**Driverless container carrier for port terminals**

**Who needs it**
- Container terminals that replace manned yard tractors between quay crane and stack, day and night.
- Their own workshops maintain the fleet, with heavy-truck tools and spares.

**What it is**
- A battery-driven carrier without a cab that works equally well in both directions.
- Volume: 60 a year. Target build cost: EUR 450,000 each.

**Load**
- 65 t as two 20 ft boxes, or one 40 or 45 ft box of up to 36 t.
- ISO 668 boxes: corner centres 2,259 mm apart across; 5,853, 11,985 and 13,509 mm along. Corner fittings (ISO 1161) are 178 x 162 x 118 mm.
- Cranes lower boxes up to 150 mm off line sideways. Nobody may have to attend the box.

**Size and mass**
- At most 17.5 m long and 3.6 m wide over everything.
- Underside of the box at most 1.7 m above ground.
- At most 30 t empty, and 25 t on any axle when laden.

**Driving**
- 30 km/h laden on the level; starts laden on a 3% ramp.
- Outer swept radius at most 14 m; diagonal travel at 25 degrees.
- Four hours' work per charge, averaging 10 km/h, laden half the way.
- Charges at existing GB/T 20234.3 posts, 750 V and 125 A.

**Safety**
- Detects people and obstacles ahead in either direction.
- Loss of power, air or control stops it and holds it on the ramp.
- A person standing at any corner can stop it.

**Environment and service**
- Salt air, rain, -20 to +40 °C.
- Batteries come out from the side, without a pit or lifting the vehicle.

**Design reasoning**

**What 95 tonnes asks for**

At the brief's limits the vehicle weighs 65 + 30 = 95 t.

- Ramp: 3% slope plus 1.5% rolling resistance is 0.045 x 932 kN = 42 kN of pull.
- Girders: a 36 t, 45 ft box puts 177 kN on each end, far outside the wheels.
- Steering: each axle must turn its tyres at standstill under 233 kN.

**Layout choices**

| Choice | Taken | Rejected | Why |
|---|---|---|---|
| Axles | four: 23.8 t each | three: 31.7 t each | pavement limit is 25 t |
| Batteries | hung between the axle pairs | laid on the frame | a pack 240 mm high lifts the seats from 1.50 to 1.74 m |
| Drive | motors for the two inner axles | motors for all four | two give the pull; four double the motors, gears and joints |
| Box retention | rails, guides and end stops | powered locks | three box lengths need 12 locks, each with drive and sensing |
| Load sharing | leaf springs and equalisers | hydraulic struts | truck parts cost less and suit the workshop |

The cost aim decides the last three rows.

**A frame that fits over the axles**

Tyre radius 613, half the axle tube 100, spring pad 25 and leaves 150 bring us to 888 mm. Clamps, rubber stop and 50 mm of travel take it to 1,075. A 400 mm girder and a 25 mm seat then end at 1,500.

Each of the two girders has 240 x 20 flanges and a 12 mm web. The 45 ft box stands 2.95 m beyond the middle of an axle pair: 177 kN x 2.95 m = 522 kN·m, or 261 kN·m per girder. With a section modulus of 1.97 million mm³ that is 132 MPa at rest from the box alone, in S355. The girders deepen to 625 mm in the middle. Boxed outriggers carry the seats, and boxed bolsters tie each pair of outriggers together across the girders.

**Landing a box and keeping it**

The guides stand 26 mm clear of the box and lean back 170 mm at the top, so their straight slope catches it up to 185 mm off line, where the top bend begins. Nothing locks it. In a full stop a 40 ft box can slide 784 mm to the end stop. The seats are therefore rails: the inner edge of the trailing fitting comes to 5,134 mm from the middle, or 5,058 when two 20 ft boxes also close the gap between them, and its rail starts at 5,040. Inductive switches sunk in the centre rails sense the boxes.

**Sharing the load**

The inner ends of neighbouring springs bear on one equaliser, so both axles of a pair carry alike. A spring carries less than 11.9 t at rest under an even load and is rated for 16. Rollers at its ends let it lengthen. A stabiliser of two arms and a 140 mm tube locates each axle and resists roll.

**Pull at the wheels**

Each motor gives 850 N·m. The final drive (37:8) and the hub gears (1 + 64/26) make 16:1, so two motors pull 2 x 850 x 16 / 0.613 = 44.4 kN, before gear losses.

The hub stage spares the steering joint: it carries 850 x 4.625 / 2 = 2.0 kN·m. Without that stage the same wheel torque would be 6.8, above the joint's 6.0. The joint is a double cardan, since a single one at 30 degrees makes the wheel speed swing by about 15% each way.

**Turning twin tyres on the spot**

With the brakes released, the twins roll round their kingpins and scrub only about their own middle. With friction 0.7 and a mean scrub radius of about 0.2 m, an axle needs 0.7 x 233 x 0.2 = 33 kN·m. A 125/70 cylinder at 18 MPa gives 152 kN on its weaker side, where it pulls. Its lever is 330 mm near the middle and 262 mm at the worse lock, which still gives 40 kN·m. A tie rod takes the other wheel along. Its arms lean only 12 mm in 190, because diagonal travel wants the wheels nearly parallel.

The wheel load acts 380 mm outside the kingpins, whose bushes are 270 mm apart: 116.5 x 380 / 270 = 164 kN on each. Over 80 x 48.5 mm that is 42 MPa, and the bush is rated for 70.

**Stopping without power**

All eight wheels have S-cam drum brakes with spring chambers that apply when air is lost. At 6.5 bar of air, a chamber's 8 kN on a 194 mm lever and a 13 mm cam arm presses each shoe with 60 kN. Stop buttons at the corners and contact bumpers open two separate loops. These cut drive torque, vent the brake springs' air and lock the steering, with no software in between.

**Pieces and processes**

At 60 vehicles a year, dies for large pressings or forgings would not pay. Even the eight knuckles make only 480 a year.

| Pieces | Material | Process and what it asks |
|---|---|---|
| Frame, decks, guides | S355 | laser cut and folded; straight bends, lapped or butted joints |
| Posts, floor beams | S355 | sawn hollow section |
| Covers | S235 | cut, folded, powder coated |
| Axle housings | S355; driven centres cast steel | welded, then faced and bored |
| Knuckles | 42CrMo4 | sand cast with draft, milled, hardened, seats ground |
| Hubs; drums | ductile iron; cast iron | sand cast, milled |
| Spindles, kingpins, spring and steering pins | 42CrMo4 | turned, bearing surfaces ground |
| Suns and planets | 16MnCr5 | hobbed, case hardened |
| Cam, yoke and equaliser bushes, thrust washers | phosphor bronze | turned |

Tyres, rims, leaf springs, brake shoes, chambers, bearings, cylinders, final drives, motors and packs are bought.

**Energy, cables and hoses**

Four packs of 154.5 V in series make 618 V, and two such strings hold 282 kWh. The average mass of 57.5 t needs 8.5 kN, or 24 kW at 10 km/h. I allow 45 kW with losses and auxiliaries: 0.8 x 282 / 45 = 5 h.

Cables and hoses run between the girders, tied to welded rungs. Brake hoses pass through 100 mm holes in the webs, and hoses to the axles hang in loops. Boards sit in sealed cases with one gland per cable.

**Building and servicing**

1. Weld and paint the frame; nothing is welded to it afterwards.
2. Build each axle on the bench, complete but for its wheels, choosing a shim for the kingpins' end play.
3. Hang motors and axles, lay the looms, then slide in the equipment.
4. Fit the packs' service plugs late, so that the strings stay dead until then.

A pack's inner feet slide under a hook and its bolts face the side cover, so it comes out sideways.

**Check against the brief**

- Payload: not met until the flange at the girders' bend is thickened. The 400 mm section sees 132 MPa at rest against a yield of 345; shocks, fatigue and the outriggers have to be worked out, and a proof load is to be tested.
- Box positions: met for 20, 40 and 45 ft, whose corners, 140, 5,993 and 6,755 mm from the middle, all stand on rails. Off-line landing: met, 185 mm against 150, and nothing has to be locked by hand.
- Size: met, 15.6 m long, 3.26 m over the sensor arms, seats at 1.50 m.
- Empty mass: 25 t estimated, to be weighed. That gives 22.5 t per axle with evenly loaded boxes; badly packed ones are to be tested. Once two 20 ft boxes have slid, 0.82 m on average, each axle at that end bears (45 + 65 x 0.82 / 7.61) / 2 = 26 t: missed while boxes can slide that far.
- 30 km/h: geared for 35; to be tested.
- Ramp: 44.4 kN against 39.7 at 90 t; the start is to be tested with gear losses.
- Swept radius: met, under 13 m: √((4.58 / tan 30° + 1.63)² + 7.45²) = 12.1. Diagonal travel: met, every axle steers 30 degrees each way.
- Four hours: 5 h estimated, to be tested. Charging post: met, with a matching inlet in each half of the vehicle; a full string reaches 618 x 3.65 / 3.2 = 705 V of the post's 750.
- Holding on the ramp: each wheel needs 2.0 kN·m. Holding and stopping distance are to be tested. Loss of 24 V power or air sets the spring brakes; that the safety board also drops its enables when the computer or the 618 V supply fails is still to be shown.
- Stop at any corner: met, one button at each.
- Detecting people: not met until each end has its safety-rated sensor, then to be tested. The climate: missed below 0 °C, where LiFePO4 cells must not be charged; the packs' cooling unit needs a heater, which the model lacks. The rest is to be tested.
- Batteries from the side: met, a 1,068 mm pack passes between posts 1,200 mm apart.
- Cost: not costed; the parts have to be priced before release. Two driven axles, truck parts, no box locks and cut plate serve it.
- Both directions: met, each end drives and steers alike.
- Own workshops: brake shoes, chambers, leaf springs and bearings are bought spares, while drums, camshafts and hub gears are made for this vehicle; the buyer has yet to say who may work on 618 V.

Open points, and trade-offs I accept:

- An unlocked box may slide. Its blow could break the end stop, so each end needs sprung stops, which a 45 ft box presses down, as close beyond a 40 ft one as the cranes' aim lengthwise allows; their strength has to be worked out for a full stop. The model that follows still lacks the changes this list asks for and the packs' heater, and all four hold up its release.
- The contact bumper's foam stops the vehicle only from creep speed; above that the sensors must. Each end needs a safety-rated sensor for people that opens both stop loops itself, over a field that follows speed and heading and spans the stopping distance at 30 km/h. Whether one sees that far in rain is still to be checked.
- Friction between the leaves stands in for shock absorbers.
- The inside of the girder's bend may see 200 to 220 MPa under a long, heavy box, an estimate to be tested. The flange must be thickened there, as far as driving shocks and fatigue ask, which adds mass.
- Several hub and brake pieces are reamed together and must be kept as sets.

design.py (build123d, millimetres) builds the pieces and their assembly, and ends with product, the parts list, where each made piece names the folder of its shop programs. Its other words: bodies: what moves as one, the first standing still; joins: how the copies of a body hold; joints: a tree, each at 0 in the pose drawn; stops: copies that meet at the end of a range; loops: pins that close a linkage; couples: gears, screws, belts and cables; followers: pushed along until they touch; rolls: how it runs on the floor; springs: their two ends; order: each copy with the way it comes from, and how far; show: about six seconds of the product at work; along: threaded on before the wire is fixed; carries: the load of its use; yearly: how many are made in a year; spec: the ratings, loads, sizes and flows of such a product; drives: what moves each axis; tools: tool points with their payload; harnesses: wires and cables with their ends, holds and runs, cut to length; tolerances: datums, sizes and fits that matter, by piece. Part 1 of 6:

FILE: design.py
"""Cabless four-axle container carrier: x across, y along, z up. Both ends are alike, turned half round about z."""
import math
from collections import defaultdict

from build123d import *


# ---- Container and its seats (ISO 668, corner fittings to ISO 1161)
BOX_L, BOX_W, BOX_H = 12192, 2438, 2896
FITTING = (162, 178, 118)
SIDE_WAVE, END_WAVE, WAVE_DEPTH = 278, 250, 36
SEAT_X = 2259 / 2
SEAT_YS = (11985 / 2 - 5853, 11985 / 2, 13509 / 2)  # 20, 40 and 45 ft corners
SEAT_W, SEAT_Z, CENTRE_SEAT_Y, WING_SEAT_Y = 200, 1500, 1100, 5040  # rails, on which a box keeps its footing all the way to an end stop
STRINGER_T, STRINGER_H, CENTRE_STRINGER_H = 20, 80, 120

# ---- Body
LENGTH, DECK_HALF, BODY_HALF, WAIST_HALF = 15600, 1500, 1400, 1250
DECK_Z, DECK_T, SKIRT_Z, BELLY_Z = 1480, 5, 1285, 260
FRAME_Z = DECK_Z - DECK_T
BOGIE_Y, HALF_BASE = 3805, 775
AXLE_YS = (BOGIE_Y - HALF_BASE, BOGIE_Y + HALF_BASE)
WING_Y0, WING_Y1, WING_X = 1240, 5680, 390
ARCH_Z, ARCH_TOP, ARCH_FOOT = 1390, 700, 1060
SKIN_T, SKIN_R, SEAM = 3, 4, 2
SKIN_X = BODY_HALF - SKIN_T
NOSE_Y, NOSE_HALF, FACET_Y, RETURN_Y, COVER_Z = 7545, 965, 7340, 7200, 470
NOSE_T = 2
NOSE_SIDE = SKIN_X + NOSE_T
PEG_NECK, PEG_HEAD, PEG_SLOT = (10, 4), (16, 4), (30, 17)  # with its screws out a cover hangs on two pegs
PEG_LIFT = (PEG_SLOT[1] - PEG_NECK[0]) / 2
END_DECK_Y, END_BOX_Z = 6875, 980
BAY_Y, BAY_Z, BAY_WALL_Y, DOOR_Y0, DOOR_Y1 = 2150, 1190, 2110, 1320, 2095
SILL_T, SILL_HOLES, SILL_HOLE_D = 10, 10, 36
HINGE_ZS, HINGE_D, HINGE_L, LATCH_Y, LATCH_Z = (450, 1030), 16, 50, 1410, 800
HATCH_Y, HATCH_Z, HATCH_W, HATCH_H, CLINCH_D = 6570, 640, 340, 350, 8.7
HANDLE_YS, BAY_HANDLE_YS, NOSE_HANDLE_Y, HANDLE_Z, HANDLE_SPAN = (6290, 6860), (-300, 300), 7290, 740, 200
VENT_L, VENT_W, VENT_Z, VENT_PITCH = 250, 14, 1040, (290, 40)
BUMPER_HALF, BUMPER, BUMPER_DEPTH, BUMPER_WALL, BUMPER_Z = 1360, 180, 120, 6, 360
FOAM_T, FOAM_RAIL, FOAM_LEAD_X, BUMPER_SCREW_XS, RADAR_WINDOW = 100, (14, 150), 100, (450, 1200), 100
BUMPER_Y = LENGTH / 2 - FOAM_T - BUMPER_DEPTH / 2
LAMP_Z, LAMP_D, LAMP_HOLE, LAMP_SPOTS = 1065, 125, 100, (110, 290)  # amber, red: along the facet from its outer edge
CAMERA_Z, AERIAL_X, AERIAL_Z, STOP_Y, STOP_Z = 1410, 690, 1410, 7298, 1220
GNSS_AT, BEACON_AT, LIDAR_AT, ARM_Z = (1100, 7380), (1270, 7310), (1570, 7390), 1490
ARM_T, ARM_W, ARM_CAMERA_AT = 8, 120, (1470, 7275)

# ---- Guides and end stops: one section in three lengths
GUIDE_X, STOP_FACE_Y = 1245, 6880
GUIDE_W, GUIDE_H, GUIDE_KNEE, GUIDE_TOP = DECK_HALF - GUIDE_X, 430, 190, 85
GUIDE_T, GUIDE_R, GUIDE_BASE_T, GUIDE_BOLT_PITCH, GUIDE_BOLT_IN, GUIDE_PAD = 10, 25, 20, 145, 77.5, (220, 110)
OUTER_GUIDE_L, INNER_GUIDE_L, END_STOP_L = 550, 730, 1110
OUTER_GUIDE_Y, INNER_GUIDE_Y = WING_Y1 - OUTER_GUIDE_L / 2, WING_Y0 + INNER_GUIDE_L / 2

# ---- Frame
GIRDER_X, GIRDER_Y, FLANGE_W, FLANGE_T, WEB_T = 300, 7140, 240, 20, 12
GIRDER_Z, KEEL_Z, KEEL_Y0, KEEL_Y1, KEEL_R = 1075, 850, 1400, 1945, 100  # the keel's knee lies under a wing rib
WEB_X, FLANGE_X, FLANGE_Z = GIRDER_X + WEB_T / 2, GIRDER_X + FLANGE_W / 2, GIRDER_Z + FLANGE_T
RIB_T, RIB_R, RIB_FLANGE, OUTRIGGER_X, OUTRIGGER_Z = 10, 25, 120, WAIST_HALF - 20, 1110
WING_RIB_T, WING_RIB_HEEL, WING_RIB_KNEE = 20, 1125, 900
RIB_YS = (WING_Y0 + WING_RIB_T / 2, WING_Y0 + INNER_GUIDE_L - WING_RIB_T / 2, BOGIE_Y, WING_Y1 - OUTER_GUIDE_L + WING_RIB_T / 2, WING_Y1 - WING_RIB_T / 2)
CROSS_YS, CROSS_Z0, CROSS_Z1, CROSS_WINDOW = (1320, 2530, BOGIE_Y, 5080), FLANGE_Z, FRAME_Z - FLANGE_T, (440, 150)
CROSS_WINDOW_Z, COPE, DRAIN_D, DRAIN_Y, DRAIN_IN = 1275, 20, 12, 10, 30
DIAPHRAGM_Y, DIAPHRAGM_Z, DIAPHRAGM_NOTCH, HANGER_SPACER_H = 100, 700, (145, 975), 85
RUNG_YS, RUNG_Z, RUNG_W, RUNG_LEG, RAIL_D = (700, 1650, 2380, AXLE_YS[0], 3600, 4020, AXLE_YS[1], 5500, 6300), 1210, 40, 100, 20
BULKHEAD_Y = WING_Y1 - WING_RIB_T
POST_W, POST_D, BEAM_H, TUBE_WALL, TUBE_R, END_BEAM_H = 120, 60, 80, 8, 16, 200
FLOOR_T, FLOOR_HALF, LATCH_DEPTH = 10, SKIN_X - 1, -SKIN_T - POST_D
FLOOR_Z = BELLY_Z + BEAM_H + FLOOR_T
POST_X, INNER_POST_X, NOSE_POST_X = SKIN_X - POST_D / 2, FLANGE_X + POST_D / 2, 880
BAY_POST_YS = (0, DOOR_Y0, BAY_Y - POST_W / 2)
END_BEAM_YS = (BULKHEAD_Y + POST_W / 2, 6470, RETURN_Y)
SCREW_OFF, BOX_SCREW_ZS, ARM_SCREW_ZS, BAY_SCREW_ZS, BAY_PEG_Z = 32, (520, 920), (1380, 1430), (420, 1150), 1100
SHELF_X, SHELF_Z, SHELF_T, SHELF_LIP = 410, 740, 10, 70
NOSE_PLATE_T, BUMPER_BOLTS, SOCKET_HOLE_D = 20, ((7400, 400), (7480, 400)), 30

# ---- Wheels: twin 12.00R24 on ten studs M22 x 1.5, circle 335, pilot 281 (ISO 4107)
TYRE_R, TYRE_W, RIM_R, RIM_HALF, TWIN_OFFSET, DISC_T = 613, 314, 305, 108, 180, 14
TREAD_W, TREAD_T, TREAD_GROOVES = 256, 30, (-72, -26, 26, 72)
STUDS, STUD_R, STUD_D, PILOT_D = 10, 335 / 2, 22, 281
STEER_POSE, LOCK = (9, 6, -6, -9), 30

# ---- Axle housing, about the axle's middle with y toward the equaliser
KINGPIN_X, AXLE_TUBE, AXLE_WALL, AXLE_R, TUBE_END_X, END_PLATE_T = 650, 200, 20, 30, 495, 50
EAR_T, EAR_R, EAR_W, EAR_L, EAR_GREASE = 60, 60, 140, 260, (-30, -62.5)
EAR_Z = AXLE_TUBE / 2 + EAR_T
BOWL_HALF, BOWL_R, BOWL_WALL, BOWL_SIDE, BOWL_FACE_Y, BOWL_DEPTH, BOWL_FLAT_X, BOWL_PORT_D, OIL_LEVEL = 215, 95, 30, 50, -125, 305, 210, 60, 0  # oil stands in both arms, 35 up the yokes' journals
BOWL_BOLTS = [(a * p, b * q) for p, q in ((197, 70), (70, 200), (176, 176)) for a in (1, -1) for b in (1, -1)]
BOWL_RIB, BOWL_RIB_Y, DRAFT = (260, 24, 25), 60, 1.5
BOWL_DOWELS, ARM_BEVEL, BACKING_T = ((190, 0), (-190, 0)), 18, 10
DIAMOND_D, DIAMOND_LAND = 11.99, 2.5  # the head of the second dowel, 12 g6
FINAL_RATIO = 37 / 8
PINION_Y, MOTOR_FLANGE_Y, PROP_YOKE = -430, 1850, 120
PROP_FLANGE_D, PROP_BOLTS, PROP_BOLT_R, PROP_SPIGOT_D, PROP_SPIGOT_L = 150, 8, 65, 90, 2.5  # ISO 7646
PROP_L = AXLE_YS[0] + PINION_Y - MOTOR_FLANGE_Y - 2 * PROP_YOKE
SIDE_GEAR_X0, SIDE_GEAR_X1 = 20, 100

# ---- Suspension
PAD_T, PAD_L = 25, 330
LEAVES, LEAF_W, LEAF_T, LEAF_STEP, LEAF_EYE_T, SPRING_HALF, SLIP = 5, 100, 30, 96, 16, 500, (-45, 60)
SPRING_Z = AXLE_TUBE / 2 + PAD_T
PACK_Z = SPRING_Z + LEAVES * LEAF_T
PIN_D, PIN_THREAD, PIN_PITCH, PIN_NUT_H, PIN_RELIEF, PIN_NECK = 40, 30, 2, 24, (27, 4), (40.06, 16)
LINED_BUSH_D, LINED_BUSH_L, SPRING_ROLLER_D = 44, 40, 60
SLIPPER_Z = PACK_Z + SPRING_ROLLER_D / 2
U_BOLT_D, U_BOLT_R, U_BOLT_Y, U_BOLT_LEG, U_BOLT_THREAD = 24, 62, 130, 206, 60
CHEEK_T, NARROW_GAP, WIDE_GAP = 20, 104, 146
EQUALISER_ARM, EQUALISER_HUB_D, EQUALISER_BORE = HALF_BASE - SPRING_HALF, 90, 50
ROD_Y0, ROD_Y1, LINK_T, LINK_EYE_R, LINK_BUSH_D = 225, HALF_BASE - 70, 50, 55, 70
STABILISER_Y, STABILISER_D, STABILISER_WALL = 560, 140, 12
LUG_Y, LUG_HALF, LUG_ROOT_Z = ROD_Y0 + 45, 42, 30
BUMP = 50
BUMP_STOP_H = GIRDER_Z - TYRE_R - PACK_Z - (U_BOLT_R - U_BOLT_D / 2) - BUMP

# ---- Steering
KINGPIN_D, KINGPIN_BORE, KINGPIN_BUSH_D, KINGPIN_BUSH_L, SPIGOT_D, PULLER_THREAD = 80, 8.5, 85, 50, 82, (20, 1.5, 30)
KINGPIN_FLANGE_D, KINGPIN_FLANGE_T, KINGPIN_FLATS, KINGPIN_SCREWS = 142, 18, 90, [(x, y) for x in (-47, 47) for y in (-32, 32)]
EAR_LIP_D, EAR_LIP_T, KINGPIN_CAP_T, RELIEF_AT = 76, 5, 15, (-26, 0)
KINGPIN_BUSH_SINK = 0.5  # under the ear's thrust face
KINGPIN_CAP_Z1 = EAR_T - KINGPIN_BUSH_SINK - KINGPIN_BUSH_L
KINGPIN_CAP_Z0 = KINGPIN_CAP_Z1 - KINGPIN_CAP_T
SENSOR_SHAFT_D, SENSOR_FLAT, SENSOR_SEAT_L, SENSOR_BOSS, SET_SCREW_Z = 6, 2.5, 28, (24, 16), -11
THRUST_D, THRUST_T, DUST_SEAL_BORE, DUST_SEAL_D = 105, 10, 102, 114
THRUST_BORE, THRUST_PLAY, KINGPIN_SHIM_T = KINGPIN_D + 0.2, 0.05, 1  # play at each ear; the shim is chosen to give it
JAW_Z0 = EAR_Z + THRUST_T
JAW_Z1 = JAW_Z0 + 60
JAW_BOLTS, FIT_BOLT_D, FIT_BOLT_SEAT, JAW_CORNER = [(100, y) for y in (-46, 0, 46)], 21, 20, (-45, 46, 22)
JAW_L, BRACKET_BOLTS = JAW_CORNER[2] - JAW_CORNER[0], JAW_BOLTS[1:]
STEER_ARM_T, TIE_ARM, TIE_LEAN, RAM_ARM, RAM_LEAN, EYE_R = 40, 190, 12, 330, -20, 38
ROD_D, ROD_WALL, ROD_THREAD, ROD_PITCH, ROD_SHANK_L, LOCK_NUT_H, TOE_TRAVEL = 60, 14, 36, 2, 80, 18, 6
STEER_Z = -JAW_Z1 - STEER_ARM_T / 2  # arms, ram and tie rod lie in one plane, so that no arm is twisted and each pin is held at both ends
CLEVIS_GAP, CLEVIS_W, CLEVIS_THROAT, CLEVIS_L = STEER_ARM_T + 1, 85, 125, 155
ROD_START, ROD_TAP_L = CLEVIS_L + TOE_TRAVEL + LOCK_NUT_H, 70
ANCHOR_T, ANCHOR_POST, ANCHOR_POST_Y, ANCHOR_WALL, ANCHOR_GAP = 30, (140, 260), -15, 16, 80
ANCHOR_Z, ANCHOR_BACK, ANCHOR_WEB_T = STEER_Z + ANCHOR_GAP / 2 + ANCHOR_T, ANCHOR_POST_Y - ANCHOR_POST[1] / 2, 25
PIN_SEAL, PIN_SEAL_GROOVE = (49, 3.5), (4.5, 2.5)
RAM_ANCHOR, RAM_BARREL_L, RAM_D, RAM_BORE, RAM_ROD_D, RAM_STROKE = (-GIRDER_X, RAM_ARM), 600, 145, 125, 70, 340  # the stroke ends at 31 degrees: it is the lock stop

# ---- Wheel end: z runs outward along the spindle from the kingpin, y is up
KNUCKLE_Z0, KNUCKLE_Z1, KNUCKLE_Z2, KNUCKLE_R, KNUCKLE_BORE, JAW_HALF, JAW_PAD_Z = 70, 125, 185, 114, 130, 73, 58
SPIDER_Z0, SPIDER_Z1, SPINDLE_BOLTS, SPINDLE_BOLT_R = 210, 245, 10, 90
SPIDER_DOWELS, SPIDER_DOWEL_D, SPIDER_DOWEL_L, SPIDER_DOWEL_SEAT, SMALL_DOWEL_D, SMALL_DOWEL_L, DOWEL_HOLE_L = 2, 20, 80, 28, 12, 30, 21
SPIDER_DOWEL_TURN = 108
INNER_BEARING, OUTER_BEARING, BEARING_W, END_PLAY = (120, 180), (110, 170), 38, 0.05  # 32024 X and 32022 X
CONE_PLAY, CUP_PRESS, SHIM_T = 0.05, 0.06, 1  # the cones slide on, and the shim is chosen to give the end play
SEAL_D, SEAL_W, SEAL_SQUEEZE, O_RING, O_RING_SEAT = 140, 15, 0.3, 2.5, 3.5
HUB_Z0, INNER_BEARING_Z, HUB_FLANGE_Z0, HUB_FLANGE_Z1, HUB_Z1 = 290, 310, 325, 350, 520
OUTER_BEARING_Z = HUB_Z1 - BEARING_W
HUB_NECK_D, HUB_NOSE_D, HUB_FLANGE_D, CAP_BOLTS, CAP_BOLT_R, CAP_T, CAP_PILOT_L = 220, 276, 390, 12, 125, 20, 8
CAP_Z, SPINDLE_Z1 = HUB_Z1 - CAP_PILOT_L, HUB_Z1 - SHIM_T
END_BOLTS, END_BOLT_R, RETAINER_T, DOWEL_D = 4, 42, 20, 16
DRUM_BORE, DRUM_D, DRUM_Z0, DRUM_Z1 = 410, 440, 132, HUB_FLANGE_Z1 + 16
WHEEL_Z = DRUM_Z1 + DISC_T
TONE_TEETH, TONE_R, TONE_T, TONE_ANGLE = 60, 124, 6, 140
BRAKE_TURN, CAM_R, CAM_D, CAM_BUSH_D, CAM_LOBE_R, CAM_THROW, CAM_W, ROLLER_R = 45, 150, 48, 56, 20, 13, 33, 18
CAM_FLANK, CAM_TIP, CAM_HEAD_R = (-5, 130), 10, 52  # degrees of involute: it lifts 27.5, which outlasts 12 of lining and 1 of drum
CAM_AT = (CAM_R * math.cos(math.radians(BRAKE_TURN)), CAM_R * math.sin(math.radians(BRAKE_TURN)))
CAM_BOSS_R, CAM_NECK_D, CAM_GREASE_Z = 42, 38, 100
ROLLER_Y = math.hypot(CAM_LOBE_R + ROLLER_R, CAM_THROW)
SHOE_Z, SHOE_W, SHOE_GAP, SHOE_ANCHOR, SHOE_PIN_D, SHOE_HOOK = (SPIDER_Z0 + SPIDER_Z1) / 2, 180, 0.7, (-150, 32), 25, (100, 115)
CAM_Z0, CHAMBER_AT, CHAMBER_FACE, CHAMBER_D, CHAMBER_L, CHAMBER_STUDS, BRACKET_T, BRACKET_R = 15, (-50, 300), -85, 170, 215, 120, 12, 26
PUSH_ROD_HOLE_D = 40
KINGPIN_Z0, KINGPIN_Z1 = EAR_Z - KINGPIN_BUSH_L + 1, JAW_Z1 + BRACKET_T + KINGPIN_FLANGE_T
BRAKE_STROKE = 22  # until the linings meet the drum; the chamber has 57
CAM_SWING = math.degrees(math.atan(BRAKE_STROKE / (CHAMBER_AT[1] - CAM_AT[1])))

# ---- Hub gearing and shafts
MODULE, SUN_TEETH, PLANET_TEETH, RING_TEETH, BACKLASH, PLANETS = 3, 26, 19, 64, 0.2, 5
PLANET_R = MODULE * (SUN_TEETH + PLANET_TEETH) / 2
HUB_RATIO = 1 + RING_TEETH / SUN_TEETH
GEAR_PLAY, GEAR_W, RING_D, BARREL_BORE, BARREL_L, CARRIER_T, SPINDLE_BORE = 0.2, 60, 220, 224, 125, 44, 56
HUB_DRAIN_TURN, HUB_DRAIN_Z, HUB_DRAIN_SEAT = 45, 100, (26, 5)  # between two screws of the barrel; it sinks the collar of a plug to DIN 908, so that the wheels pass over it
RING_CLEAR, RING_BOSS_H, RETAINER_D, SNAP_RING_D, SNAP_RING_T = 2, 8, 132, 202, 3
PLANET_PIN_D, PLANET_BORE, PLANET_WASHER_T, PLANET_POCKET_D = 25, 33, 1, 66
CAGE_BORE, CAGE_D, CAGE_L, CAGE_PLATE_T, CAGE_SCREW_R = 90, 180, GEAR_W + 2 * (PLANET_WASHER_T + GEAR_PLAY), 12, 79
CARRIER_Z = CAP_Z + BARREL_L - CAP_PILOT_L
GEAR_Z0 = CARRIER_Z - (CAGE_L + GEAR_W) / 2
SPLINE_MODULE, SHAFT_TEETH, CAM_TEETH, SPLINE_L, SHAFT_D = 2, 23, 21, 50, 40
YOKE_D, YOKE_L, YOKE_BUSH_D, YOKE_BUSH_L, YOKE_SEAL_W, CROSS_HALF, CROSS_GAP, CROSS_D = 70, 215, 80, 40, 8, 70, 48, 36
SPINDLE_Z0, SPINDLE_NOSE_D, YOKE_SEAL_Z, YOKE_SEAT_Z, YOKE_ROOM_D = 100, 110, 102, 152, 74  # the spindle's nose carries the yoke right behind its fork
CARDAN_SET, CARDAN_CROSS, CARDAN_EYE_R, CARDAN_RING = 36, (47, 33, 30), 22, (104, 124, 44)  # each cross from the kingpin; its half span, half gap and cups; bore, diameter, length
SHAFT_Z0, YOKE_PIN_D, YOKE_PIN_L, YOKE_PIN_Z = YOKE_L - SPLINE_L, 6, 65, 27
END_FLOAT, OIL_GROOVE = 5, (4, 1.2)  # in the side gear, where the joint draws the shaft 2.8 further in at full lock
HALF_SHAFT_L = KINGPIN_X - SHAFT_Z0 - (SIDE_GEAR_X1 - SPLINE_L) - END_FLOAT
SUN_SHAFT_L = GEAR_Z0 + GEAR_W - SHAFT_Z0
PRESS, PIN_PRESS, RUN = 0.08, 0.04, 0.1  # on the diameter: interference of a turned bush and of a ground pin, play of a running fit
GREASE_D = 5
CLEAR = {3: 3.4, 4: 4.5, 6: 6.6, 8: 9, 10: 11, 12: 13.5, 16: 17.5, 20: 22, 22: 23, 24: 26}  # clearance holes
RETURN_WIRE, RETURN_SPRING_D, RETURN_SPRING_L = 3, 20, 2 * SHOE_HOOK[1] - 10

# ---- Equipment: size (x, y, z) and place on the floor of the half toward +y
PACK, PACK_AT, PACK_SOCKET_Z = (630, 1060, 240), (840, 660), 150
PACK_SOCKET_D, PACK_PLUG, MONITOR_PLUG, SERVICE_SOCKET, SERVICE_Z, SERVICE_BARB = 40, (48, 54), (15, 52), (80, 40, 24), 55, 0.5
HOOK_L, HOOK_FOOT, HOOK_LIP, HOOK_ANGLE = 900, 34, 40, 30
POWER_BOX, POWER_BOX_AT = (320, 620, 280), (990, 1710)
INLET, INLET_AT = (90, 220, 560), (1275, 1710)
INVERTER, INVERTER_AT = (340, 440, 160), (0, 680)
BACKUP, BACKUP_AT = (240, 500, 220), (-1160, 1710)
COMPUTER, BRAIN_AT = (340, 280, 120), (-730, 1760)
PUMP, AUX, AUX_AT = (620, 1000, 500), (620, 900, 480), (940, 6420)
TANK, TANK_AT = (200, 760, 240), (150, 6200)
SWITCH, SWITCH_AT = (400, 110, 60), (-570, 7300)
CASE, CASE_AT, CASE_WALL, CASE_R, LID_H, CORD_SEAT = (240, 340, 74), (0, 6990), 6, 10, 16, 2.5
TRAY, TRAY_Z, CASE_GLAND_D, CASE_GLAND_PITCH, CASE_GLAND_BORES = (212, 220, 2), 12, 16, 28, (6.3, 7.4)
BOARD, BOARD_HOLES, BOARD_Z, ENTRY_PITCH, ENTRY_Z = (200, 130, 1.6), [(x, y) for x in (-94, 0, 94) for y in (-42, 42)], 12, 26, 36
PEG_SPREADS = {4: 2.35, 5: 3.86, 6: 5.36}  # by a header's ways in a row
BRAKE_VALVE, VALVE_BOLTS = (280, 140, 130), ((-160, 20), (160, 20))
MOTOR_D, MOTOR_Y0, MOTOR_Y1, MOUNT_H = 420, 1290, 1800, 45
MOTOR_FEET = [(x, y) for x in (-250, 250) for y in (1380, 1720)]
STEM_D, STEM_L, BOSS_L, FOOT_T, FOOT_W = 22, 24, 14, 6, 35
LOAD_SWITCH_X, LOAD_SWITCH_Y, LOAD_SWITCH, LOAD_SWITCH_SCREWS, LOAD_SWITCH_CLEAR = 1181, 420, (80, 80, 40), ((26, 26), (-26, -26)), 25
LOAD_SWITCH_Z = SEAT_Z - 6 - LOAD_SWITCH[2]  # its face lies 6 under the seat and 20 under the side rail of a box
NOSE_RAIL_HALF, NOSE_RAIL_Y, NOSE_RAIL_Z, TIE_BRACKET_X, WEB_HOLE_D = 1120, 7350, 1300, 470, 100
TIE_PITCH, HOSE_Z, RISER_ZS, GLAND_AT, LEAD_CLIP_AT = 15, 1300, (780, 900), (1350, 7305), (40, CHAMBER_FACE + BRACKET_T / 2, 276)
DOOR_BRACKET_Y, DOOR_BRACKET_ZS = DOOR_Y0 + 24, (520, 980)
EARTH_AT, EARTH_Z = {"motor": (0, 1130), "inlet": (INLET_AT[0], 1450)}, 12


# ======== Sketches that several pieces share
UP = (Align.CENTER, Align.CENTER, Align.MIN)
DOWN = (Align.CENTER, Align.CENTER, Align.MAX)
CUT = Mode.SUBTRACT


def polar(radius, degrees):
    return radius * math.cos(math.radians(degrees)), radius * math.sin(math.radians(degrees))


def bolt_circle(radius, count, start=0):
    return [polar(radius, start + 360 * k / count) for k in range(count)]


def corners_of(width, length, x=0, y=0):
    return [(x + a * width / 2, y + b * length / 2) for a in (-1, 1) for b in (-1, 1)]


def both_sides(half):
    """A whole outline from its half on +x."""
    return [*half, *[(-c[0], *c[1:]) for c in reversed(half)]]


def outline(corners, plane=Plane.XY):
    """A sketch through corners (x, y) or (x, y, radius)."""
    with BuildSketch() as sketch:
        Polygon(*[c[:2] for c in corners], align=None)
        for x, y, radius in (c for c in corners if len(c) == 3):
            fillet(sketch.vertices().sort_by_distance((x, y, 0))[0], radius)
    return plane * sketch.sketch


def panel(x0, x1, y0, y1, plane=Plane.XY, radius=0):
    return outline([(x, y, radius) if radius else (x, y) for x, y in ((x0, y0), (x1, y0), (x1, y1), (x0, y1))], plane)


def discs(spots, diameter, plane=Plane.XY):
    with BuildSketch() as sketch:
        with Locations(*spots):
            Circle(diameter / 2)
    return plane * sketch.sketch


def lobes(circles, plane=Plane.XY):
    """The taut outline round circles (x, y, radius), listed anticlockwise."""
    tangents = []
    for (x0, y0, r0), (x1, y1, r1) in zip(circles, circles[1:] + circles[:1]):
        way = Vector(polar(1, math.degrees(math.atan2(y1 - y0, x1 - x0) - math.acos((r0 - r1) / math.hypot(x1 - x0, y1 - y0)))))
        tangents.append((Vector(x0, y0) + way * r0, Vector(x1, y1) + way * r1))
    with BuildSketch() as sketch:
        with BuildLine():
            for (start, end), (following, _) in zip(tangents, tangents[1:] + tangents[:1]):
                Line(start, end)
                TangentArc(end, following, tangent=end - start)
        make_face()
    return plane * sketch.sketch


def sheet_sides(path, thickness, radius):
    """The corners of both faces of a folded sheet that lies to the left of a path."""
    ways = [(Vector(b) - Vector(a)).normalized() for a, b in zip(path, path[1:])]
    near, far = [], []
    for corner, before, after in zip(path, ways[:1] + ways, ways + ways[-1:]):
        inner = Vector(corner) + Vector(0, 0, 1).cross(before + after) * (thickness / (1 + before.dot(after)))
        turn = before.cross(after).Z
        bent = abs(turn) > 1e-6
        near.append((*corner, radius + thickness * (turn > 0)) if bent else corner)
        far.append((inner.X, inner.Y, radius + thickness * (turn < 0)) if bent else (inner.X, inner.Y))
    return near, far


def folded(path, thickness, radius, plane=Plane.XY):
    near, far = sheet_sides(path, thickness, radius)
    return outline(near + far[::-1], plane)


def chamfered(profile):
    """The points of a turned profile whose corners are (radius, z) or (radius, z, chamfer)."""
    points = []
    for before, corner, after in zip(profile[-1:] + profile, profile, profile[1:] + profile[:1]):
        at = Vector(corner[:2])
        ends = [at + (Vector(n[:2]) - at).normalized() * corner[2] for n in (before, after)] if len(corner) == 3 else [at]
        points += [(p.X, p.Y) for p in ends]
    return points


def half_section(profile):
    return outline(chamfered(profile), Plane.XZ)


def ring_profile(bore, diameter, length, edge=1):
    return [(bore / 2, 0, edge), (diameter / 2, 0, edge), (diameter / 2, length, edge), (bore / 2, length, edge)]


def rod_profile(diameter, length, edge=1):
    return [(0, 0), (diameter / 2, 0, edge), (diameter / 2, length, edge), (0, length)]


def box_section(width, height, wall=TUBE_WALL, radius=TUBE_R, plane=Plane.XY):
    with BuildSketch() as sketch:
        RectangleRounded(width, height, radius)
        RectangleRounded(width - 2 * wall, height - 2 * wall, radius - wall, mode=CUT)
    return plane * sketch.sketch


def hexagon(across_flats, plane=Plane.XY):
    return outline(bolt_circle(across_flats / math.sqrt(3), 6), plane)


def flank(module, teeth, backlash, inside=False, steps=2):
    """Radius and half angle along a 20 degree involute tooth, root to tip; inside: along the gap of an inner tooth."""
    pitch, pressure = module * teeth / 2, math.radians(20)
    root, tip = (pitch - module, pitch + 1.25 * module) if inside else (pitch - 1.25 * module, pitch + module)
    base = pitch * math.cos(pressure)

    def half_angle(radius):
        roll = math.acos(min(base / radius, 1))
        return math.degrees((math.pi * module / 2 - backlash) / (2 * pitch) + math.tan(pressure) - pressure - math.tan(roll) + roll)

    start = max(root, base)
    radii = [root] * (root < base) + [start + (tip - start) * (k / steps) ** 1.2 for k in range(steps + 1)]
    return [(radius, half_angle(radius)) for radius in radii]


def toothed(module, teeth, backlash=BACKLASH, inside=False, plane=Plane.XY):
    """A gear or spline with one tooth on +x."""
    side = flank(module, teeth, backlash, inside)
    with BuildSketch() as sketch:
        with BuildLine():
            for k in range(teeth):
                rising, falling = ([polar(r, 360 * k / teeth + hand * a) for r, a in side] for hand in (-1, 1))
                for points in (rising, falling):
                    ThreePointArc(*points[-3:])
                    if len(points) > 3:
                        Line(*points[:2])
                Line(rising[-1], falling[-1])
                Line(falling[0], polar(side[0][0], 360 * (k + 1) / teeth - side[0][1]))
        make_face()
    return plane * sketch.sketch


def tooth_gaps(module, teeth, backlash=BACKLASH, plane=Plane.XY):
    return plane * (discs([(0, 0)], module * (teeth + 4)) - toothed(module, teeth, backlash))


def spline_bore(teeth, z):
    return toothed(SPLINE_MODULE, teeth, 0, True, level(z))


def level(z):
    return Plane.XY.offset(z)


def across(y):
    """The x-z plane at y; it faces -y."""
    return Plane.XZ.offset(-y)


def lengthwise(x):
    """The y-z plane at x; it faces +x."""
    return Plane.YZ.offset(x)


# ======== Welded frame
KEEL_LINE = both_sides([(-GIRDER_Y, GIRDER_Z), (-KEEL_Y1, GIRDER_Z), (-KEEL_Y0, KEEL_Z)])
NOSE_LINE = both_sides([(NOSE_SIDE, RETURN_Y + SEAM), (NOSE_SIDE, FACET_Y), (NOSE_HALF, NOSE_Y)])
GUIDE_LINE = [(GUIDE_W, GUIDE_H), (GUIDE_W - GUIDE_TOP, GUIDE_H), (0, GUIDE_KNEE), (0, 0)]
OUTRIGGER_LINE = [(WEB_X, OUTRIGGER_Z + RIB_R + RIB_T), (OUTRIGGER_X, SKIRT_Z + RIB_R + RIB_T)]  # where the lower bend begins
NOSE_SCREWS = both_sides([(NOSE_POST_X + SCREW_OFF, z) for z in (*BOX_SCREW_ZS, ARM_SCREW_ZS[1])])
BOX_SCREWS = [(y - SCREW_OFF, z) for y in (END_BEAM_YS[0], RETURN_Y) for z in BOX_SCREW_ZS]
BAY_SCREW_YS = (SCREW_OFF - DOOR_Y0 / 2, DOOR_Y0 / 2 - SCREW_OFF)  # from the middle of a battery cover
BAY_SCREWS = [(y, z) for y in BAY_SCREW_YS for z in BAY_SCREW_ZS]
HATCH_SCREWS = corners_of(HATCH_W - 36, HATCH_H - 36)
LIDAR_SCREWS = bolt_circle(48, 2, 135)
BAY_PEGS, NOSE_PEGS = [(y, BAY_PEG_Z) for y in BAY_SCREW_YS], both_sides([(NOSE_POST_X - SCREW_OFF, ARM_SCREW_ZS[0])])
HINGE_SCREWS = [(BAY_POST_YS[2] + SCREW_OFF - DOOR_Y1, hand * (HINGE_L + 0.3)) for hand in (1, -1)]  # from the middle of a hinge, one in each fixed leaf
BUMPER_SCREWS = both_sides([(x, 0) for x in BUMPER_SCREW_XS])
STRINGERS = {"Centre stringer": (SEAT_YS[0] + RIB_FLANGE / 2, WING_Y0), "Wing stringer": (RIB_YS[3] + WING_RIB_T / 2, BULKHEAD_Y),
             "End stringer": (SEAT_YS[1] + RIB_FLANGE / 2, SEAT_YS[2] - RIB_FLANGE / 2)}


def guide_bolts(length):
    return corners_of(GUIDE_BOLT_PITCH, length - 2 * GUIDE_BOLT_IN, GUIDE_W / 2)


def handle_screws(ys):
    return [(y, HANDLE_Z + hand * HANDLE_SPAN / 2) for y in ys for hand in (1, -1)]


def peg_slots(pegs, plane):
    with BuildSketch() as slots:
        with Locations(*[(u, z - PEG_LIFT) for u, z in pegs]):
            SlotOverall(*PEG_SLOT)
    return plane * slots.sketch


def facet(hand):
    """The outside of a corner facet: origin at its outer edge, x toward the nose, z outward."""
    way = Vector(hand * (NOSE_HALF - NOSE_SIDE), NOSE_Y - FACET_Y).normalized()
    return Plane((hand * NOSE_SIDE, FACET_Y, LAMP_Z), way, (hand * way.Y, -hand * way.X, 0))


def make_girder_web():
    with BuildPart() as web:
        lower_edge = sheet_sides(KEEL_LINE, FLANGE_T, KEEL_R)[1]
        extrude(outline(lower_edge + both_sides([(GIRDER_Y, FRAME_Z - FLANGE_T)]), Plane.YZ), WEB_T / 2, both=True)
        extrude(discs(both_sides([(y, HOSE_Z + 20) for y in AXLE_YS]), WEB_HOLE_D, Plane.YZ), WEB_T, both=True, mode=CUT)  # brake hoses
    return web.part


def make_top_flange():
    with BuildPart() as flange:
        Box(FLANGE_W, 2 * GIRDER_Y, FLANGE_T, align=DOWN)
    return flange.part


def make_bottom_flange():
    with BuildPart() as flange:
        extrude(folded(KEEL_LINE, FLANGE_T, KEEL_R, Plane.YZ), FLANGE_W / 2, both=True)
        extrude(discs([(0, hand * y) for y in AXLE_YS for hand in (1, -1)], 12, level(GIRDER_Z)), FLANGE_T, mode=CUT)  # bump stops
    return flange.part


def cable_way():
    with BuildSketch(Plane.XZ) as window:
        with Locations((0, CROSS_WINDOW_Z)):
            RectangleRounded(*CROSS_WINDOW, 30)
    return window.sketch


def make_cross_channel(foot, copes):
    half, span = RIB_FLANGE / 2, GIRDER_X - WEB_T / 2
    with BuildPart() as channel:
        extrude(folded([(half, CROSS_Z1), (-half, CROSS_Z1), (-half, foot), (half, foot)], RIB_T, RIB_R, Plane.YZ), span, both=True)
        extrude(cable_way(), half, mode=CUT)
        for x in (-span, span - COPE):  # clears the girders' welds
            for z, way in copes:
                extrude(panel(x, x + COPE, z, z + way * (RIB_R + 2 * RIB_T), Plane.XZ), half, both=True, mode=CUT)
    return channel.part


def make_cross_member():
    with BuildPart() as member:
        add(make_cross_channel(CROSS_Z0, [(CROSS_Z0, 1), (CROSS_Z1, -1)]))
        extrude(discs(VALVE_BOLTS, 10, level(CROSS_Z0)), RIB_T, mode=CUT)
    return member.part


def make_bolster():
    """It ties two outriggers together: its lower flange meets the girders' webs in line with theirs."""
    with BuildPart() as bolster:
        add(make_cross_channel(OUTRIGGER_Z, [(CROSS_Z1, -1)]))
        extrude(discs([(0, DRAIN_Y)], DRAIN_D, level(OUTRIGGER_Z)), RIB_T, mode=CUT)
    return bolster.part


def make_bolster_web():
    """It closes the bolster into a box like the outriggers'."""
    span, under = GIRDER_X - WEB_T / 2, CROSS_Z1 - RIB_T
    with BuildPart() as web:
        extrude(outline(both_sides([(span, OUTRIGGER_Z + RIB_T), (span, under - COPE), (span - COPE, under)]), Plane.XZ), RIB_T)
        extrude(cable_way(), RIB_T, mode=CUT)
    return web.part


def tie_slots(middle, count):
    with BuildSketch() as slots:
        with Locations((middle, 0)):
            with GridLocations(TIE_PITCH, 0, count, 1):
                Rectangle(DECK_T, RUNG_W / 2)
    return slots.sketch


def make_cable_rung():
    span = GIRDER_X - WEB_T / 2
    with BuildPart() as rung:
        extrude(folded(both_sides([(span, -RUNG_LEG), (span, 0)]), DECK_T, 2 * DECK_T, Plane.XZ), RUNG_W / 2, both=True)
        extrude(tie_slots(0, 30), -DECK_T, mode=CUT)
    return rung.part


def make_tie_bracket():
    with BuildPart() as bracket:
        extrude(folded([(TIE_BRACKET_X, 0), (WEB_X, 0), (WEB_X, -RUNG_LEG)], DECK_T, 2 * DECK_T, Plane.XZ), RUNG_W / 2, both=True)
        extrude(tie_slots(TIE_BRACKET_X - 4.5 * TIE_PITCH, 9), -DECK_T, mode=CUT)
    return bracket.part


def make_nose_rail():
    root = RETURN_Y + POST_W / 2
    with BuildPart() as rail:
        with BuildLine():
            FilletPolyline(*both_sides([(NOSE_RAIL_HALF, root), (NOSE_RAIL_HALF, NOSE_RAIL_Y)]), radius=2 * RAIL_D)
        sweep(discs([(NOSE_RAIL_HALF, 0)], RAIL_D, across(root)))
    return rail.part


def make_outrigger():
    """A tapered channel from the girder's web to a container seat."""
    half, bend, tip_x = RIB_FLANGE / 2, RIB_R + RIB_T, OUTRIGGER_X
    root, tip = (Vector(x, 0, z) for x, z in OUTRIGGER_LINE)
    slope = (tip - root).normalized()
    lip = [(-half, -1), (-half, bend), (half, bend)]
    with BuildPart() as outrigger:
        extrude(outline([(root.X, root.Z), (tip.X, tip.Z), (tip_x, FRAME_Z - bend), (WEB_X, FRAME_Z - bend)], across(RIB_T - half)), RIB_T)
        extrude(folded(lip[::-1], RIB_T, RIB_R, Plane((FLANGE_X, 0, FRAME_Z - bend), (0, 1, 0), (1, 0, 0))), tip_x - FLANGE_X)
        with BuildLine(Plane(tip - slope * (RIB_T - 1), (0, 1, 0), slope)) as inside:
            CenterArc((bend - half, 0), RIB_R, 180, 90)
            Line((bend - half, -RIB_R), (half, -RIB_R))
        for edge in inside.edges():  # the lower flange and its bend run up to the girder's web
            thicken(Face.extrude(edge, root - tip).split(lengthwise(WEB_X)), RIB_T)
        extrude(discs([(DRAIN_IN, DRAIN_Y)], DRAIN_D, Plane(root, slope, slope.cross(Vector(0, 1, 0)))), -bend, mode=CUT)
    return outrigger.part


def make_outrigger_web():
    """It closes the channel into a box, which the load on the seat can't twist."""
    (x0, z0), (x1, z1) = OUTRIGGER_LINE
    drop, under = RIB_R / math.cos(math.atan2(z1 - z0, x1 - x0)), FRAME_Z - FLANGE_T
    with BuildPart() as web:
        extrude(outline([(x0, z0 - drop), (x1, z1 - drop), (x1, FRAME_Z - RIB_T), (FLANGE_X, FRAME_Z - RIB_T), (FLANGE_X, under), (x0 + COPE, under), (x0, under - COPE)], Plane.XZ), RIB_T)
    return web.part


def make_guide_pad():
    width, length = GUIDE_PAD
    with BuildPart() as pad:
        extrude(outline(both_sides([(width / 2, 0), (width / 2, length, 20)])), -FLANGE_T)
        extrude(discs(both_sides([(GUIDE_BOLT_PITCH / 2, GUIDE_BOLT_IN - WING_RIB_T)]), CLEAR[20]), -FLANGE_T, mode=CUT)
    return pad.part


def girder_side():
    """The edge of a plate that fits between a girder's flanges, coped to clear their welds."""
    under = FRAME_Z - FLANGE_T
    return [(FLANGE_X, under), (WEB_X + COPE, under), (WEB_X, under - COPE), (WEB_X, FLANGE_Z + COPE), (WEB_X + COPE, FLANGE_Z), (FLANGE_X, FLANGE_Z)]


def make_wing_rib():
    """Two of them carry a guide when a laden box lands on it."""
    edge = DECK_HALF - DECK_T
    with BuildPart() as rib:
        extrude(outline([(FLANGE_X, WING_RIB_HEEL), (WING_RIB_KNEE, SKIRT_Z, 200), (edge, SKIRT_Z), (edge, FRAME_Z, 15), (FLANGE_X, FRAME_Z), *girder_side()], Plane.XZ),
                WING_RIB_T / 2, both=True)
    return rib.part


def make_web_stiffener():
    """Over the spring hangers that have no rib above them, and opposite the rib at the keel's knee."""
    with BuildPart() as stiffener:
        extrude(outline(girder_side(), Plane.XZ), WEB_T / 2, both=True)
    return stiffener.part


def make_wing(hand):
    """The deck over one pair of wheels, with an arch in its skirt for each."""
    with BuildPart() as wing:
        extrude(folded([(DECK_HALF, SKIRT_Z), (DECK_HALF, DECK_Z), (WING_X, DECK_Z)], DECK_T, 2 * DECK_T, across(hand * (WING_Y0 + WING_Y1) / 2)),
                (WING_Y1 - WING_Y0) / 2, both=True)
        for y in AXLE_YS:
            arch = both_sides([(ARCH_FOOT / 2, SKIRT_Z), (ARCH_TOP / 2, ARCH_Z, 120)])
            extrude(outline([(hand * y + c[0], *c[1:]) for c in arch], lengthwise(DECK_HALF)), -DECK_T, mode=CUT)
        for length, middle in ((OUTER_GUIDE_L, OUTER_GUIDE_Y), (INNER_GUIDE_L, INNER_GUIDE_Y)):
            extrude(discs([(GUIDE_X + x, hand * middle + y) for x, y in guide_bolts(length)], CLEAR[20], level(FRAME_Z)), DECK_T, mode=CUT)
    return wing.part


def make_right_wing():
    return make_wing(1)


def make_left_wing():
    return make_wing(-1)


def make_centre_deck():
    with BuildPart() as deck:
        extrude(folded([(WAIST_HALF, SKIRT_Z), (WAIST_HALF, DECK_Z), (WING_X, DECK_Z)], DECK_T, 2 * DECK_T, Plane.XZ), WING_Y0, both=True)
        extrude(discs(both_sides([(WING_Y0 - 180, (SKIRT_Z + FRAME_Z) / 2)]), 90, lengthwise(WAIST_HALF)), -DECK_T, mode=CUT)  # lashing holes
        with Locations(*[(LOAD_SWITCH_X, y, FRAME_Z) for y in (LOAD_SWITCH_Y, -LOAD_SWITCH_Y)]):
            Box(LOAD_SWITCH[0] + 2, LOAD_SWITCH[1] + 2, DECK_T, align=UP, mode=CUT)
    return deck.part


def make_end_deck():
    with BuildPart() as deck:
        extrude(outline(both_sides([(END_STOP_L / 2 + 50, END_DECK_Y), (NOSE_HALF, GIRDER_Y - 10), (NOSE_SIDE, GIRDER_Y - 10), (NOSE_SIDE, FACET_Y, 7), (NOSE_HALF, NOSE_Y, 7)]),
                        level(FRAME_Z)), DECK_T)
        extrude(discs([(y, STOP_FACE_Y + x) for x, y in guide_bolts(END_STOP_L)], CLEAR[20], level(FRAME_Z)), DECK_T, mode=CUT)
        extrude(discs(both_sides([GNSS_AT, BEACON_AT, GLAND_AT]), STEM_D, level(FRAME_Z)), DECK_T, mode=CUT)
    return deck.part


def make_end_seat():
    with BuildPart() as seat:
        extrude(outline(both_sides([(SEAT_W / 2, 0), (SEAT_W / 2, STOP_FACE_Y - WING_Y1, 20)])), FRAME_Z - SEAT_Z)
    return seat.part


def make_wing_seat():
    with BuildPart() as seat:
        extrude(outline(both_sides([(SEAT_W / 2, WING_SEAT_Y - WING_Y1, 20), (SEAT_W / 2, 0)])), DECK_Z - SEAT_Z)
    return seat.part


def make_centre_seat():
    notch = LOAD_SWITCH[0] + 2 * LOAD_SWITCH_CLEAR
    with BuildPart() as seat:
        with BuildSketch():
            RectangleRounded(SEAT_W, 2 * CENTRE_SEAT_Y, 20)
            with Locations(*[(SEAT_W / 2, y) for y in (LOAD_SWITCH_Y, -LOAD_SWITCH_Y)]):  # the load switches lie sunk in notches, which a corner fitting bridges
                RectangleRounded(SEAT_W - 2 * (LOAD_SWITCH_X - SEAT_X) + notch, notch, LOAD_SWITCH_CLEAR, mode=CUT)
        extrude(amount=DECK_Z - SEAT_Z)
    return seat.part


def make_switch_shelf():
    """From the stringer to the skirt, under a load switch."""
    with BuildPart() as shelf:
        extrude(panel(SEAT_X + STRINGER_T / 2 - LOAD_SWITCH_X, WAIST_HALF - DECK_T - LOAD_SWITCH_X, -LOAD_SWITCH[1] / 2, LOAD_SWITCH[1] / 2), -FLOOR_T)
        extrude(discs([(0, 0)], SOCKET_HOLE_D), -FLOOR_T, mode=CUT)
        extrude(discs(LOAD_SWITCH_SCREWS, 6), -FLOOR_T, mode=CUT)
    return shelf.part


def make_stringer(name, height=STRINGER_H):
    """A bar on edge under a seat, from one outrigger or rib to the next."""
    y0, y1 = STRINGERS[name]
    with BuildPart() as stringer:
        Box(STRINGER_T, y1 - y0, height, align=DOWN)
    return stringer.part


def make_centre_stringer():
    return make_stringer("Centre stringer", CENTRE_STRINGER_H)


def make_wing_stringer():
    return make_stringer("Wing stringer")

def make_end_stringer():
    return make_stringer("End stringer")


def make_end_beam():
    with BuildPart() as beam:
        extrude(box_section(POST_W, END_BEAM_H, plane=Plane.YZ), POST_X - POST_D / 2, both=True)
    return beam.part


def make_floor_beam():
    with BuildPart() as beam:
        extrude(box_section(POST_W, BEAM_H, plane=Plane.YZ), FLOOR_HALF, both=True)
    return beam.part


def make_post(top, screw_zs=()):
    """An upright on the floor, tapped M8 in its +x wall for the covers."""
    with BuildPart() as post:
        extrude(box_section(POST_D, POST_W), top - FLOOR_Z)
        for z in screw_zs:
            extrude(discs(both_sides([(SCREW_OFF, z - FLOOR_Z)]), 8, lengthwise(POST_D / 2)), -TUBE_WALL, mode=CUT)
    return post.part


def make_hanger_post():
    return make_post(FRAME_Z)


def make_corner_post():
    return make_post(FRAME_Z, BOX_SCREW_ZS + ARM_SCREW_ZS)


def make_bay_post():
    return make_post(BAY_Z - SKIN_T, (*BAY_SCREW_ZS, BAY_PEG_Z))


def make_door_post():
    return make_post(BAY_Z - SKIN_T, [middle + z for middle in HINGE_ZS for _, z in HINGE_SCREWS])


def make_box_post():
    return make_post(END_BOX_Z - SKIN_T - SKIN_R, BOX_SCREW_ZS)


def make_bay_floor():
    with BuildPart() as floor:
        Box(2 * FLOOR_HALF, 2 * BAY_Y, FLOOR_T, align=DOWN)
        with BuildSketch():  # windows under the packs
            with Locations(*corners_of(2 * PACK_AT[0], 2 * PACK_AT[1])):
                RectangleRounded(PACK[0] - 200, PACK[1] - 260, 60)
        extrude(amount=-FLOOR_T, mode=CUT)
        extrude(discs(BAY_FLOOR_TAPS, 10), -FLOOR_T, mode=CUT)
    return floor.part


def make_end_floor():
    with BuildPart() as floor:
        extrude(outline(both_sides([(FLOOR_HALF, BULKHEAD_Y), (FLOOR_HALF, FACET_Y - SKIN_T), (NOSE_HALF - SKIN_T, NOSE_Y - NOSE_T)])), -FLOOR_T)
        extrude(discs(END_FLOOR_TAPS, 10), -FLOOR_T, mode=CUT)
    return floor.part


def make_battery_shelf():
    with BuildPart() as shelf:
        extrude(folded([(SKIN_X - 10, -SHELF_LIP), (SKIN_X - 10, 0), (SHELF_X, 0), (SHELF_X, -SHELF_LIP)], SHELF_T, RIB_R, Plane.XZ), (DOOR_Y0 - POST_W) / 2, both=True)
        extrude(discs(feet(PACK, PACK_AT[0])[OUTBOARD], 10), -SHELF_T, mode=CUT)
    return shelf.part


def make_pack_hook():
    """The inner foot of a pack wedges under its lip, so that all the pack's bolts are at the front."""
    knee = Vector(-FOOT_T / math.tan(math.radians(HOOK_ANGLE)), 0)
    tip = knee + polar(HOOK_LIP, HOOK_ANGLE)
    with BuildPart() as hook:
        extrude(folded([(knee.X - HOOK_FOOT, 0), (knee.X, 0), (tip.X, tip.Y)], DECK_T, 2 * DECK_T, Plane.XZ), HOOK_L / 2, both=True)
    return hook.part


def make_bay_roof():
    edge, notch = 620, SEAT_YS[0] + RIB_FLANGE / 2 + 15
    with BuildPart() as roof:
        extrude(outline([(edge, -BAY_Y), (BODY_HALF, -BAY_Y), (BODY_HALF, BAY_Y), (edge, BAY_Y), (edge, notch), (800, notch, 20), (800, -notch, 20), (edge, -notch)]), -SKIN_T)
    return roof.part


def make_bay_wall():
    """Set back between its posts, clear of the tyres at full lock."""
    with BuildPart() as wall:
        Box(POST_X - INNER_POST_X - POST_D, DECK_T, BAY_Z - SKIN_T - FLOOR_Z, align=UP)
    return wall.part


def make_sill(length):
    """It closes the floor beams, and is the ledge under the covers."""
    with BuildPart() as sill:
        extrude(panel(-length / 2, length / 2, BELLY_Z, FLOOR_Z, Plane.YZ), SILL_T)
    return sill.part


def make_bay_sill():
    with BuildPart() as sill:
        add(make_sill(2 * BAY_Y))
        with BuildSketch(Plane.YZ):
            with Locations((0, (BELLY_Z + FLOOR_Z) / 2)):
                with GridLocations(2 * BAY_Y / SILL_HOLES, 0, SILL_HOLES, 1):
                    Circle(SILL_HOLE_D / 2)
        extrude(amount=SILL_T, mode=CUT)
    return sill.part


def make_end_sill():
    return make_sill(RETURN_Y - END_BEAM_YS[0] + POST_W)


def make_bulkhead():
    with BuildPart() as bulkhead:
        extrude(outline(both_sides([(BODY_HALF, BELLY_Z), (BODY_HALF, SKIRT_Z + 30), (FLANGE_X + 10, SKIRT_Z + 30), (FLANGE_X + 10, GIRDER_Z, 5)]), Plane.XZ), DECK_T)
    return bulkhead.part


def make_nose_plate():
    with BuildPart() as plate:
        extrude(outline([(GIRDER_Y - 300, GIRDER_Z), (GIRDER_Y, FLOOR_Z), (NOSE_Y - 20, FLOOR_Z), (NOSE_Y - 20, COVER_Z, 40), (GIRDER_Y - 20, GIRDER_Z)], Plane.YZ),
                NOSE_PLATE_T / 2, both=True)
        extrude(discs(BUMPER_BOLTS, 20, Plane.YZ), NOSE_PLATE_T, both=True, mode=CUT)
    return plate.part


def make_spring_hanger():
    top = GIRDER_Z - TYRE_R - SLIPPER_Z
    with BuildPart() as hanger:
        extrude(outline(both_sides([(130, top), (45, -55, 50)]), Plane.YZ), CHEEK_T / 2, both=True)
        extrude(discs([(0, 0)], PIN_D, Plane.YZ), CHEEK_T, both=True, mode=CUT)
    return hanger.part


def make_centre_hanger():
    rod = HALF_BASE - ROD_Y1
    with BuildPart() as hanger:
        extrude(outline(both_sides([(190, GIRDER_Z - TYRE_R), (rod + 45, -55, 50)]), Plane.YZ), CHEEK_T / 2, both=True)
        extrude(discs([(0, SLIPPER_Z), (rod, 0), (-rod, 0)], PIN_D, Plane.YZ), CHEEK_T, both=True, mode=CUT)
    return hanger.part


def make_hanger_diaphragm():
    """Two of them join the centre hangers across the vehicle, so that the axles' side force can't twist the girders. The brake hoses pass through the notch."""
    half, (notch_x, notch_z) = GIRDER_X - WIDE_GAP / 2 - CHEEK_T, DIAPHRAGM_NOTCH
    top = GIRDER_Z - COPE  # clear of the weld between hanger and flange
    with BuildPart() as diaphragm:
        extrude(outline(both_sides([(half, DIAPHRAGM_Z), (half, top), (notch_x, top), (notch_x, notch_z, 50)]), Plane.XZ), CHEEK_T / 2, both=True)
    return diaphragm.part


def make_hanger_spacer():
    """In line with a diaphragm, it ties the outer cheek of a hanger to the inner one."""
    with BuildPart() as spacer:
        Box(WIDE_GAP, CHEEK_T, HANGER_SPACER_H, align=UP)
    return spacer.part


# ======== Guides, covers and bumpers
def make_guide_face(length):
    with BuildPart() as face:
        extrude(folded(GUIDE_LINE, GUIDE_T, GUIDE_R, Plane.XZ), length / 2, both=True)
    return face.part


def make_inner_guide_face():
    return make_guide_face(INNER_GUIDE_L)


def make_outer_guide_face():
    return make_guide_face(OUTER_GUIDE_L)


def make_end_stop_face():
    return make_guide_face(END_STOP_L)


def make_guide_back(length):
    with BuildPart() as back:
        Box(GUIDE_T, length, GUIDE_H - GUIDE_T, align=UP)
    return back.part


def make_inner_guide_back():
    return make_guide_back(INNER_GUIDE_L)


def make_outer_guide_back():
    return make_guide_back(OUTER_GUIDE_L)


def make_end_stop_back():
    return make_guide_back(END_STOP_L)


def make_guide_base(length):
    with BuildPart() as base:
        extrude(panel(GUIDE_T, GUIDE_W - GUIDE_T, GUIDE_T - length / 2, length / 2 - GUIDE_T), GUIDE_BASE_T)
        extrude(discs(guide_bolts(length), 20), GUIDE_BASE_T, mode=CUT)
    return base.part


def make_inner_guide_base():
    return make_guide_base(INNER_GUIDE_L)


def make_outer_guide_base():
    return make_guide_base(OUTER_GUIDE_L)


def make_end_stop_base():
    return make_guide_base(END_STOP_L)


def make_guide_rib():
    inside = sheet_sides(GUIDE_LINE, GUIDE_T, GUIDE_R)[1]
    with BuildPart() as rib:
        extrude(outline([(GUIDE_W - GUIDE_T, 0), (GUIDE_W - GUIDE_T, GUIDE_H - GUIDE_T), *inside[1:]], Plane.XZ), GUIDE_T / 2, both=True)
    return rib.part


def make_end_cover():
    side_screws = [(RETURN_Y + SCREW_OFF, z) for z in BOX_SCREW_ZS + ARM_SCREW_ZS] + handle_screws([NOSE_HANDLE_Y])
    with BuildPart() as cover:
        extrude(folded(NOSE_LINE, NOSE_T, SKIN_R, level(COVER_Z)), FRAME_Z - 2 * SEAM - COVER_Z)
        for hand in (1, -1):
            extrude(discs([(s, 0) for s in LAMP_SPOTS], LAMP_HOLE, facet(hand)), -NOSE_T, mode=CUT)
        for spots, diameter in ((NOSE_SCREWS, CLEAR[8]), ([(0, CAMERA_Z), (AERIAL_X, AERIAL_Z)], STEM_D + 0.5)):
            extrude(discs(spots, diameter, across(NOSE_Y)), NOSE_T, mode=CUT)
        for spots, diameter in ((side_screws, CLEAR[8]), ([(STOP_Y, STOP_Z)], STEM_D + 0.5)):
            extrude(discs(spots, diameter, Plane.YZ), NOSE_SIDE, both=True, mode=CUT)
        extrude(peg_slots(NOSE_PEGS, across(NOSE_Y)), NOSE_T, mode=CUT)
    return cover.part


def make_box_cover(hand):
    """Side and lid of an end box."""
    y0, y1 = BULKHEAD_Y + SEAM, RETURN_Y - SEAM
    side = lengthwise(SKIN_X)
    with BuildPart() as cover:
        extrude(folded([(BODY_HALF, FLOOR_Z + SEAM), (BODY_HALF, END_BOX_Z), (FLANGE_X, END_BOX_Z), (FLANGE_X, END_BOX_Z + 40)], SKIN_T, SKIN_R, across(hand * (y0 + y1) / 2)),
                (y1 - y0) / 2, both=True)
        extrude(panel(0, BODY_HALF, hand * (GIRDER_Y - SEAM), hand * y1, level(END_BOX_Z - 12)), 60, mode=CUT)  # clears the corner post
        extrude(panel(hand * HATCH_Y - HATCH_W / 2 + 35, hand * HATCH_Y + HATCH_W / 2 - 35, HATCH_Z - HATCH_H / 2 + 35, HATCH_Z + HATCH_H / 2 - 35, side, 20), SKIN_T, mode=CUT)
        extrude(discs([(hand * y, z) for y, z in BOX_SCREWS + handle_screws(HANDLE_YS)], CLEAR[8], side), SKIN_T, mode=CUT)
        extrude(discs([(hand * HATCH_Y + y, HATCH_Z + z) for y, z in HATCH_SCREWS], CLINCH_D, side), SKIN_T, mode=CUT)
        with BuildSketch(level(END_BOX_Z)):  # cooling air leaves through the lid
            with Locations((AUX_AT[0], hand * AUX_AT[1])):
                with GridLocations(VENT_PITCH[1], VENT_PITCH[0], 14, 3):
                    SlotOverall(VENT_L, 2 * VENT_W, rotation=90)
        extrude(amount=-SKIN_T, mode=CUT)
    return cover.part


def make_right_box_cover():
    return make_box_cover(1)


def make_left_box_cover():
    return make_box_cover(-1)


def make_service_hatch():
    with BuildPart() as hatch:
        with BuildSketch():
            RectangleRounded(HATCH_W, HATCH_H, 30)
            with Locations(*HATCH_SCREWS):
                Circle(CLEAR[6] / 2, mode=CUT)
        extrude(amount=SKIN_T)
    return hatch.part


def make_battery_cover():
    """It closes the bay from one post to the next, and one person lifts it."""
    half = DOOR_Y0 / 2 - SEAM
    with BuildPart() as cover:
        extrude(panel(-half, half, FLOOR_Z + SEAM, BAY_Z - SKIN_T - 2 * SEAM, Plane.YZ, 5), SKIN_T)
        extrude(discs(BAY_SCREWS + handle_screws(BAY_HANDLE_YS), CLEAR[8], Plane.YZ), SKIN_T, mode=CUT)
        extrude(peg_slots(BAY_PEGS, Plane.YZ), SKIN_T, mode=CUT)
        with BuildSketch(Plane.YZ):
            with Locations((0, VENT_Z)):
                with GridLocations(*VENT_PITCH, 4, 4):
                    SlotOverall(VENT_L, VENT_W)
        extrude(amount=SKIN_T, mode=CUT)
    return cover.part


def make_bay_door():
    with BuildPart() as door:
        extrude(panel(DOOR_Y0 + SEAM, DOOR_Y1, FLOOR_Z + SEAM, BAY_Z - SKIN_T - SEAM, Plane.YZ, 5), SKIN_T / 2, both=True)
        extrude(discs([(LATCH_Y, LATCH_Z)], STEM_D + 0.5, Plane.YZ), SKIN_T, both=True, mode=CUT)
    return door.part
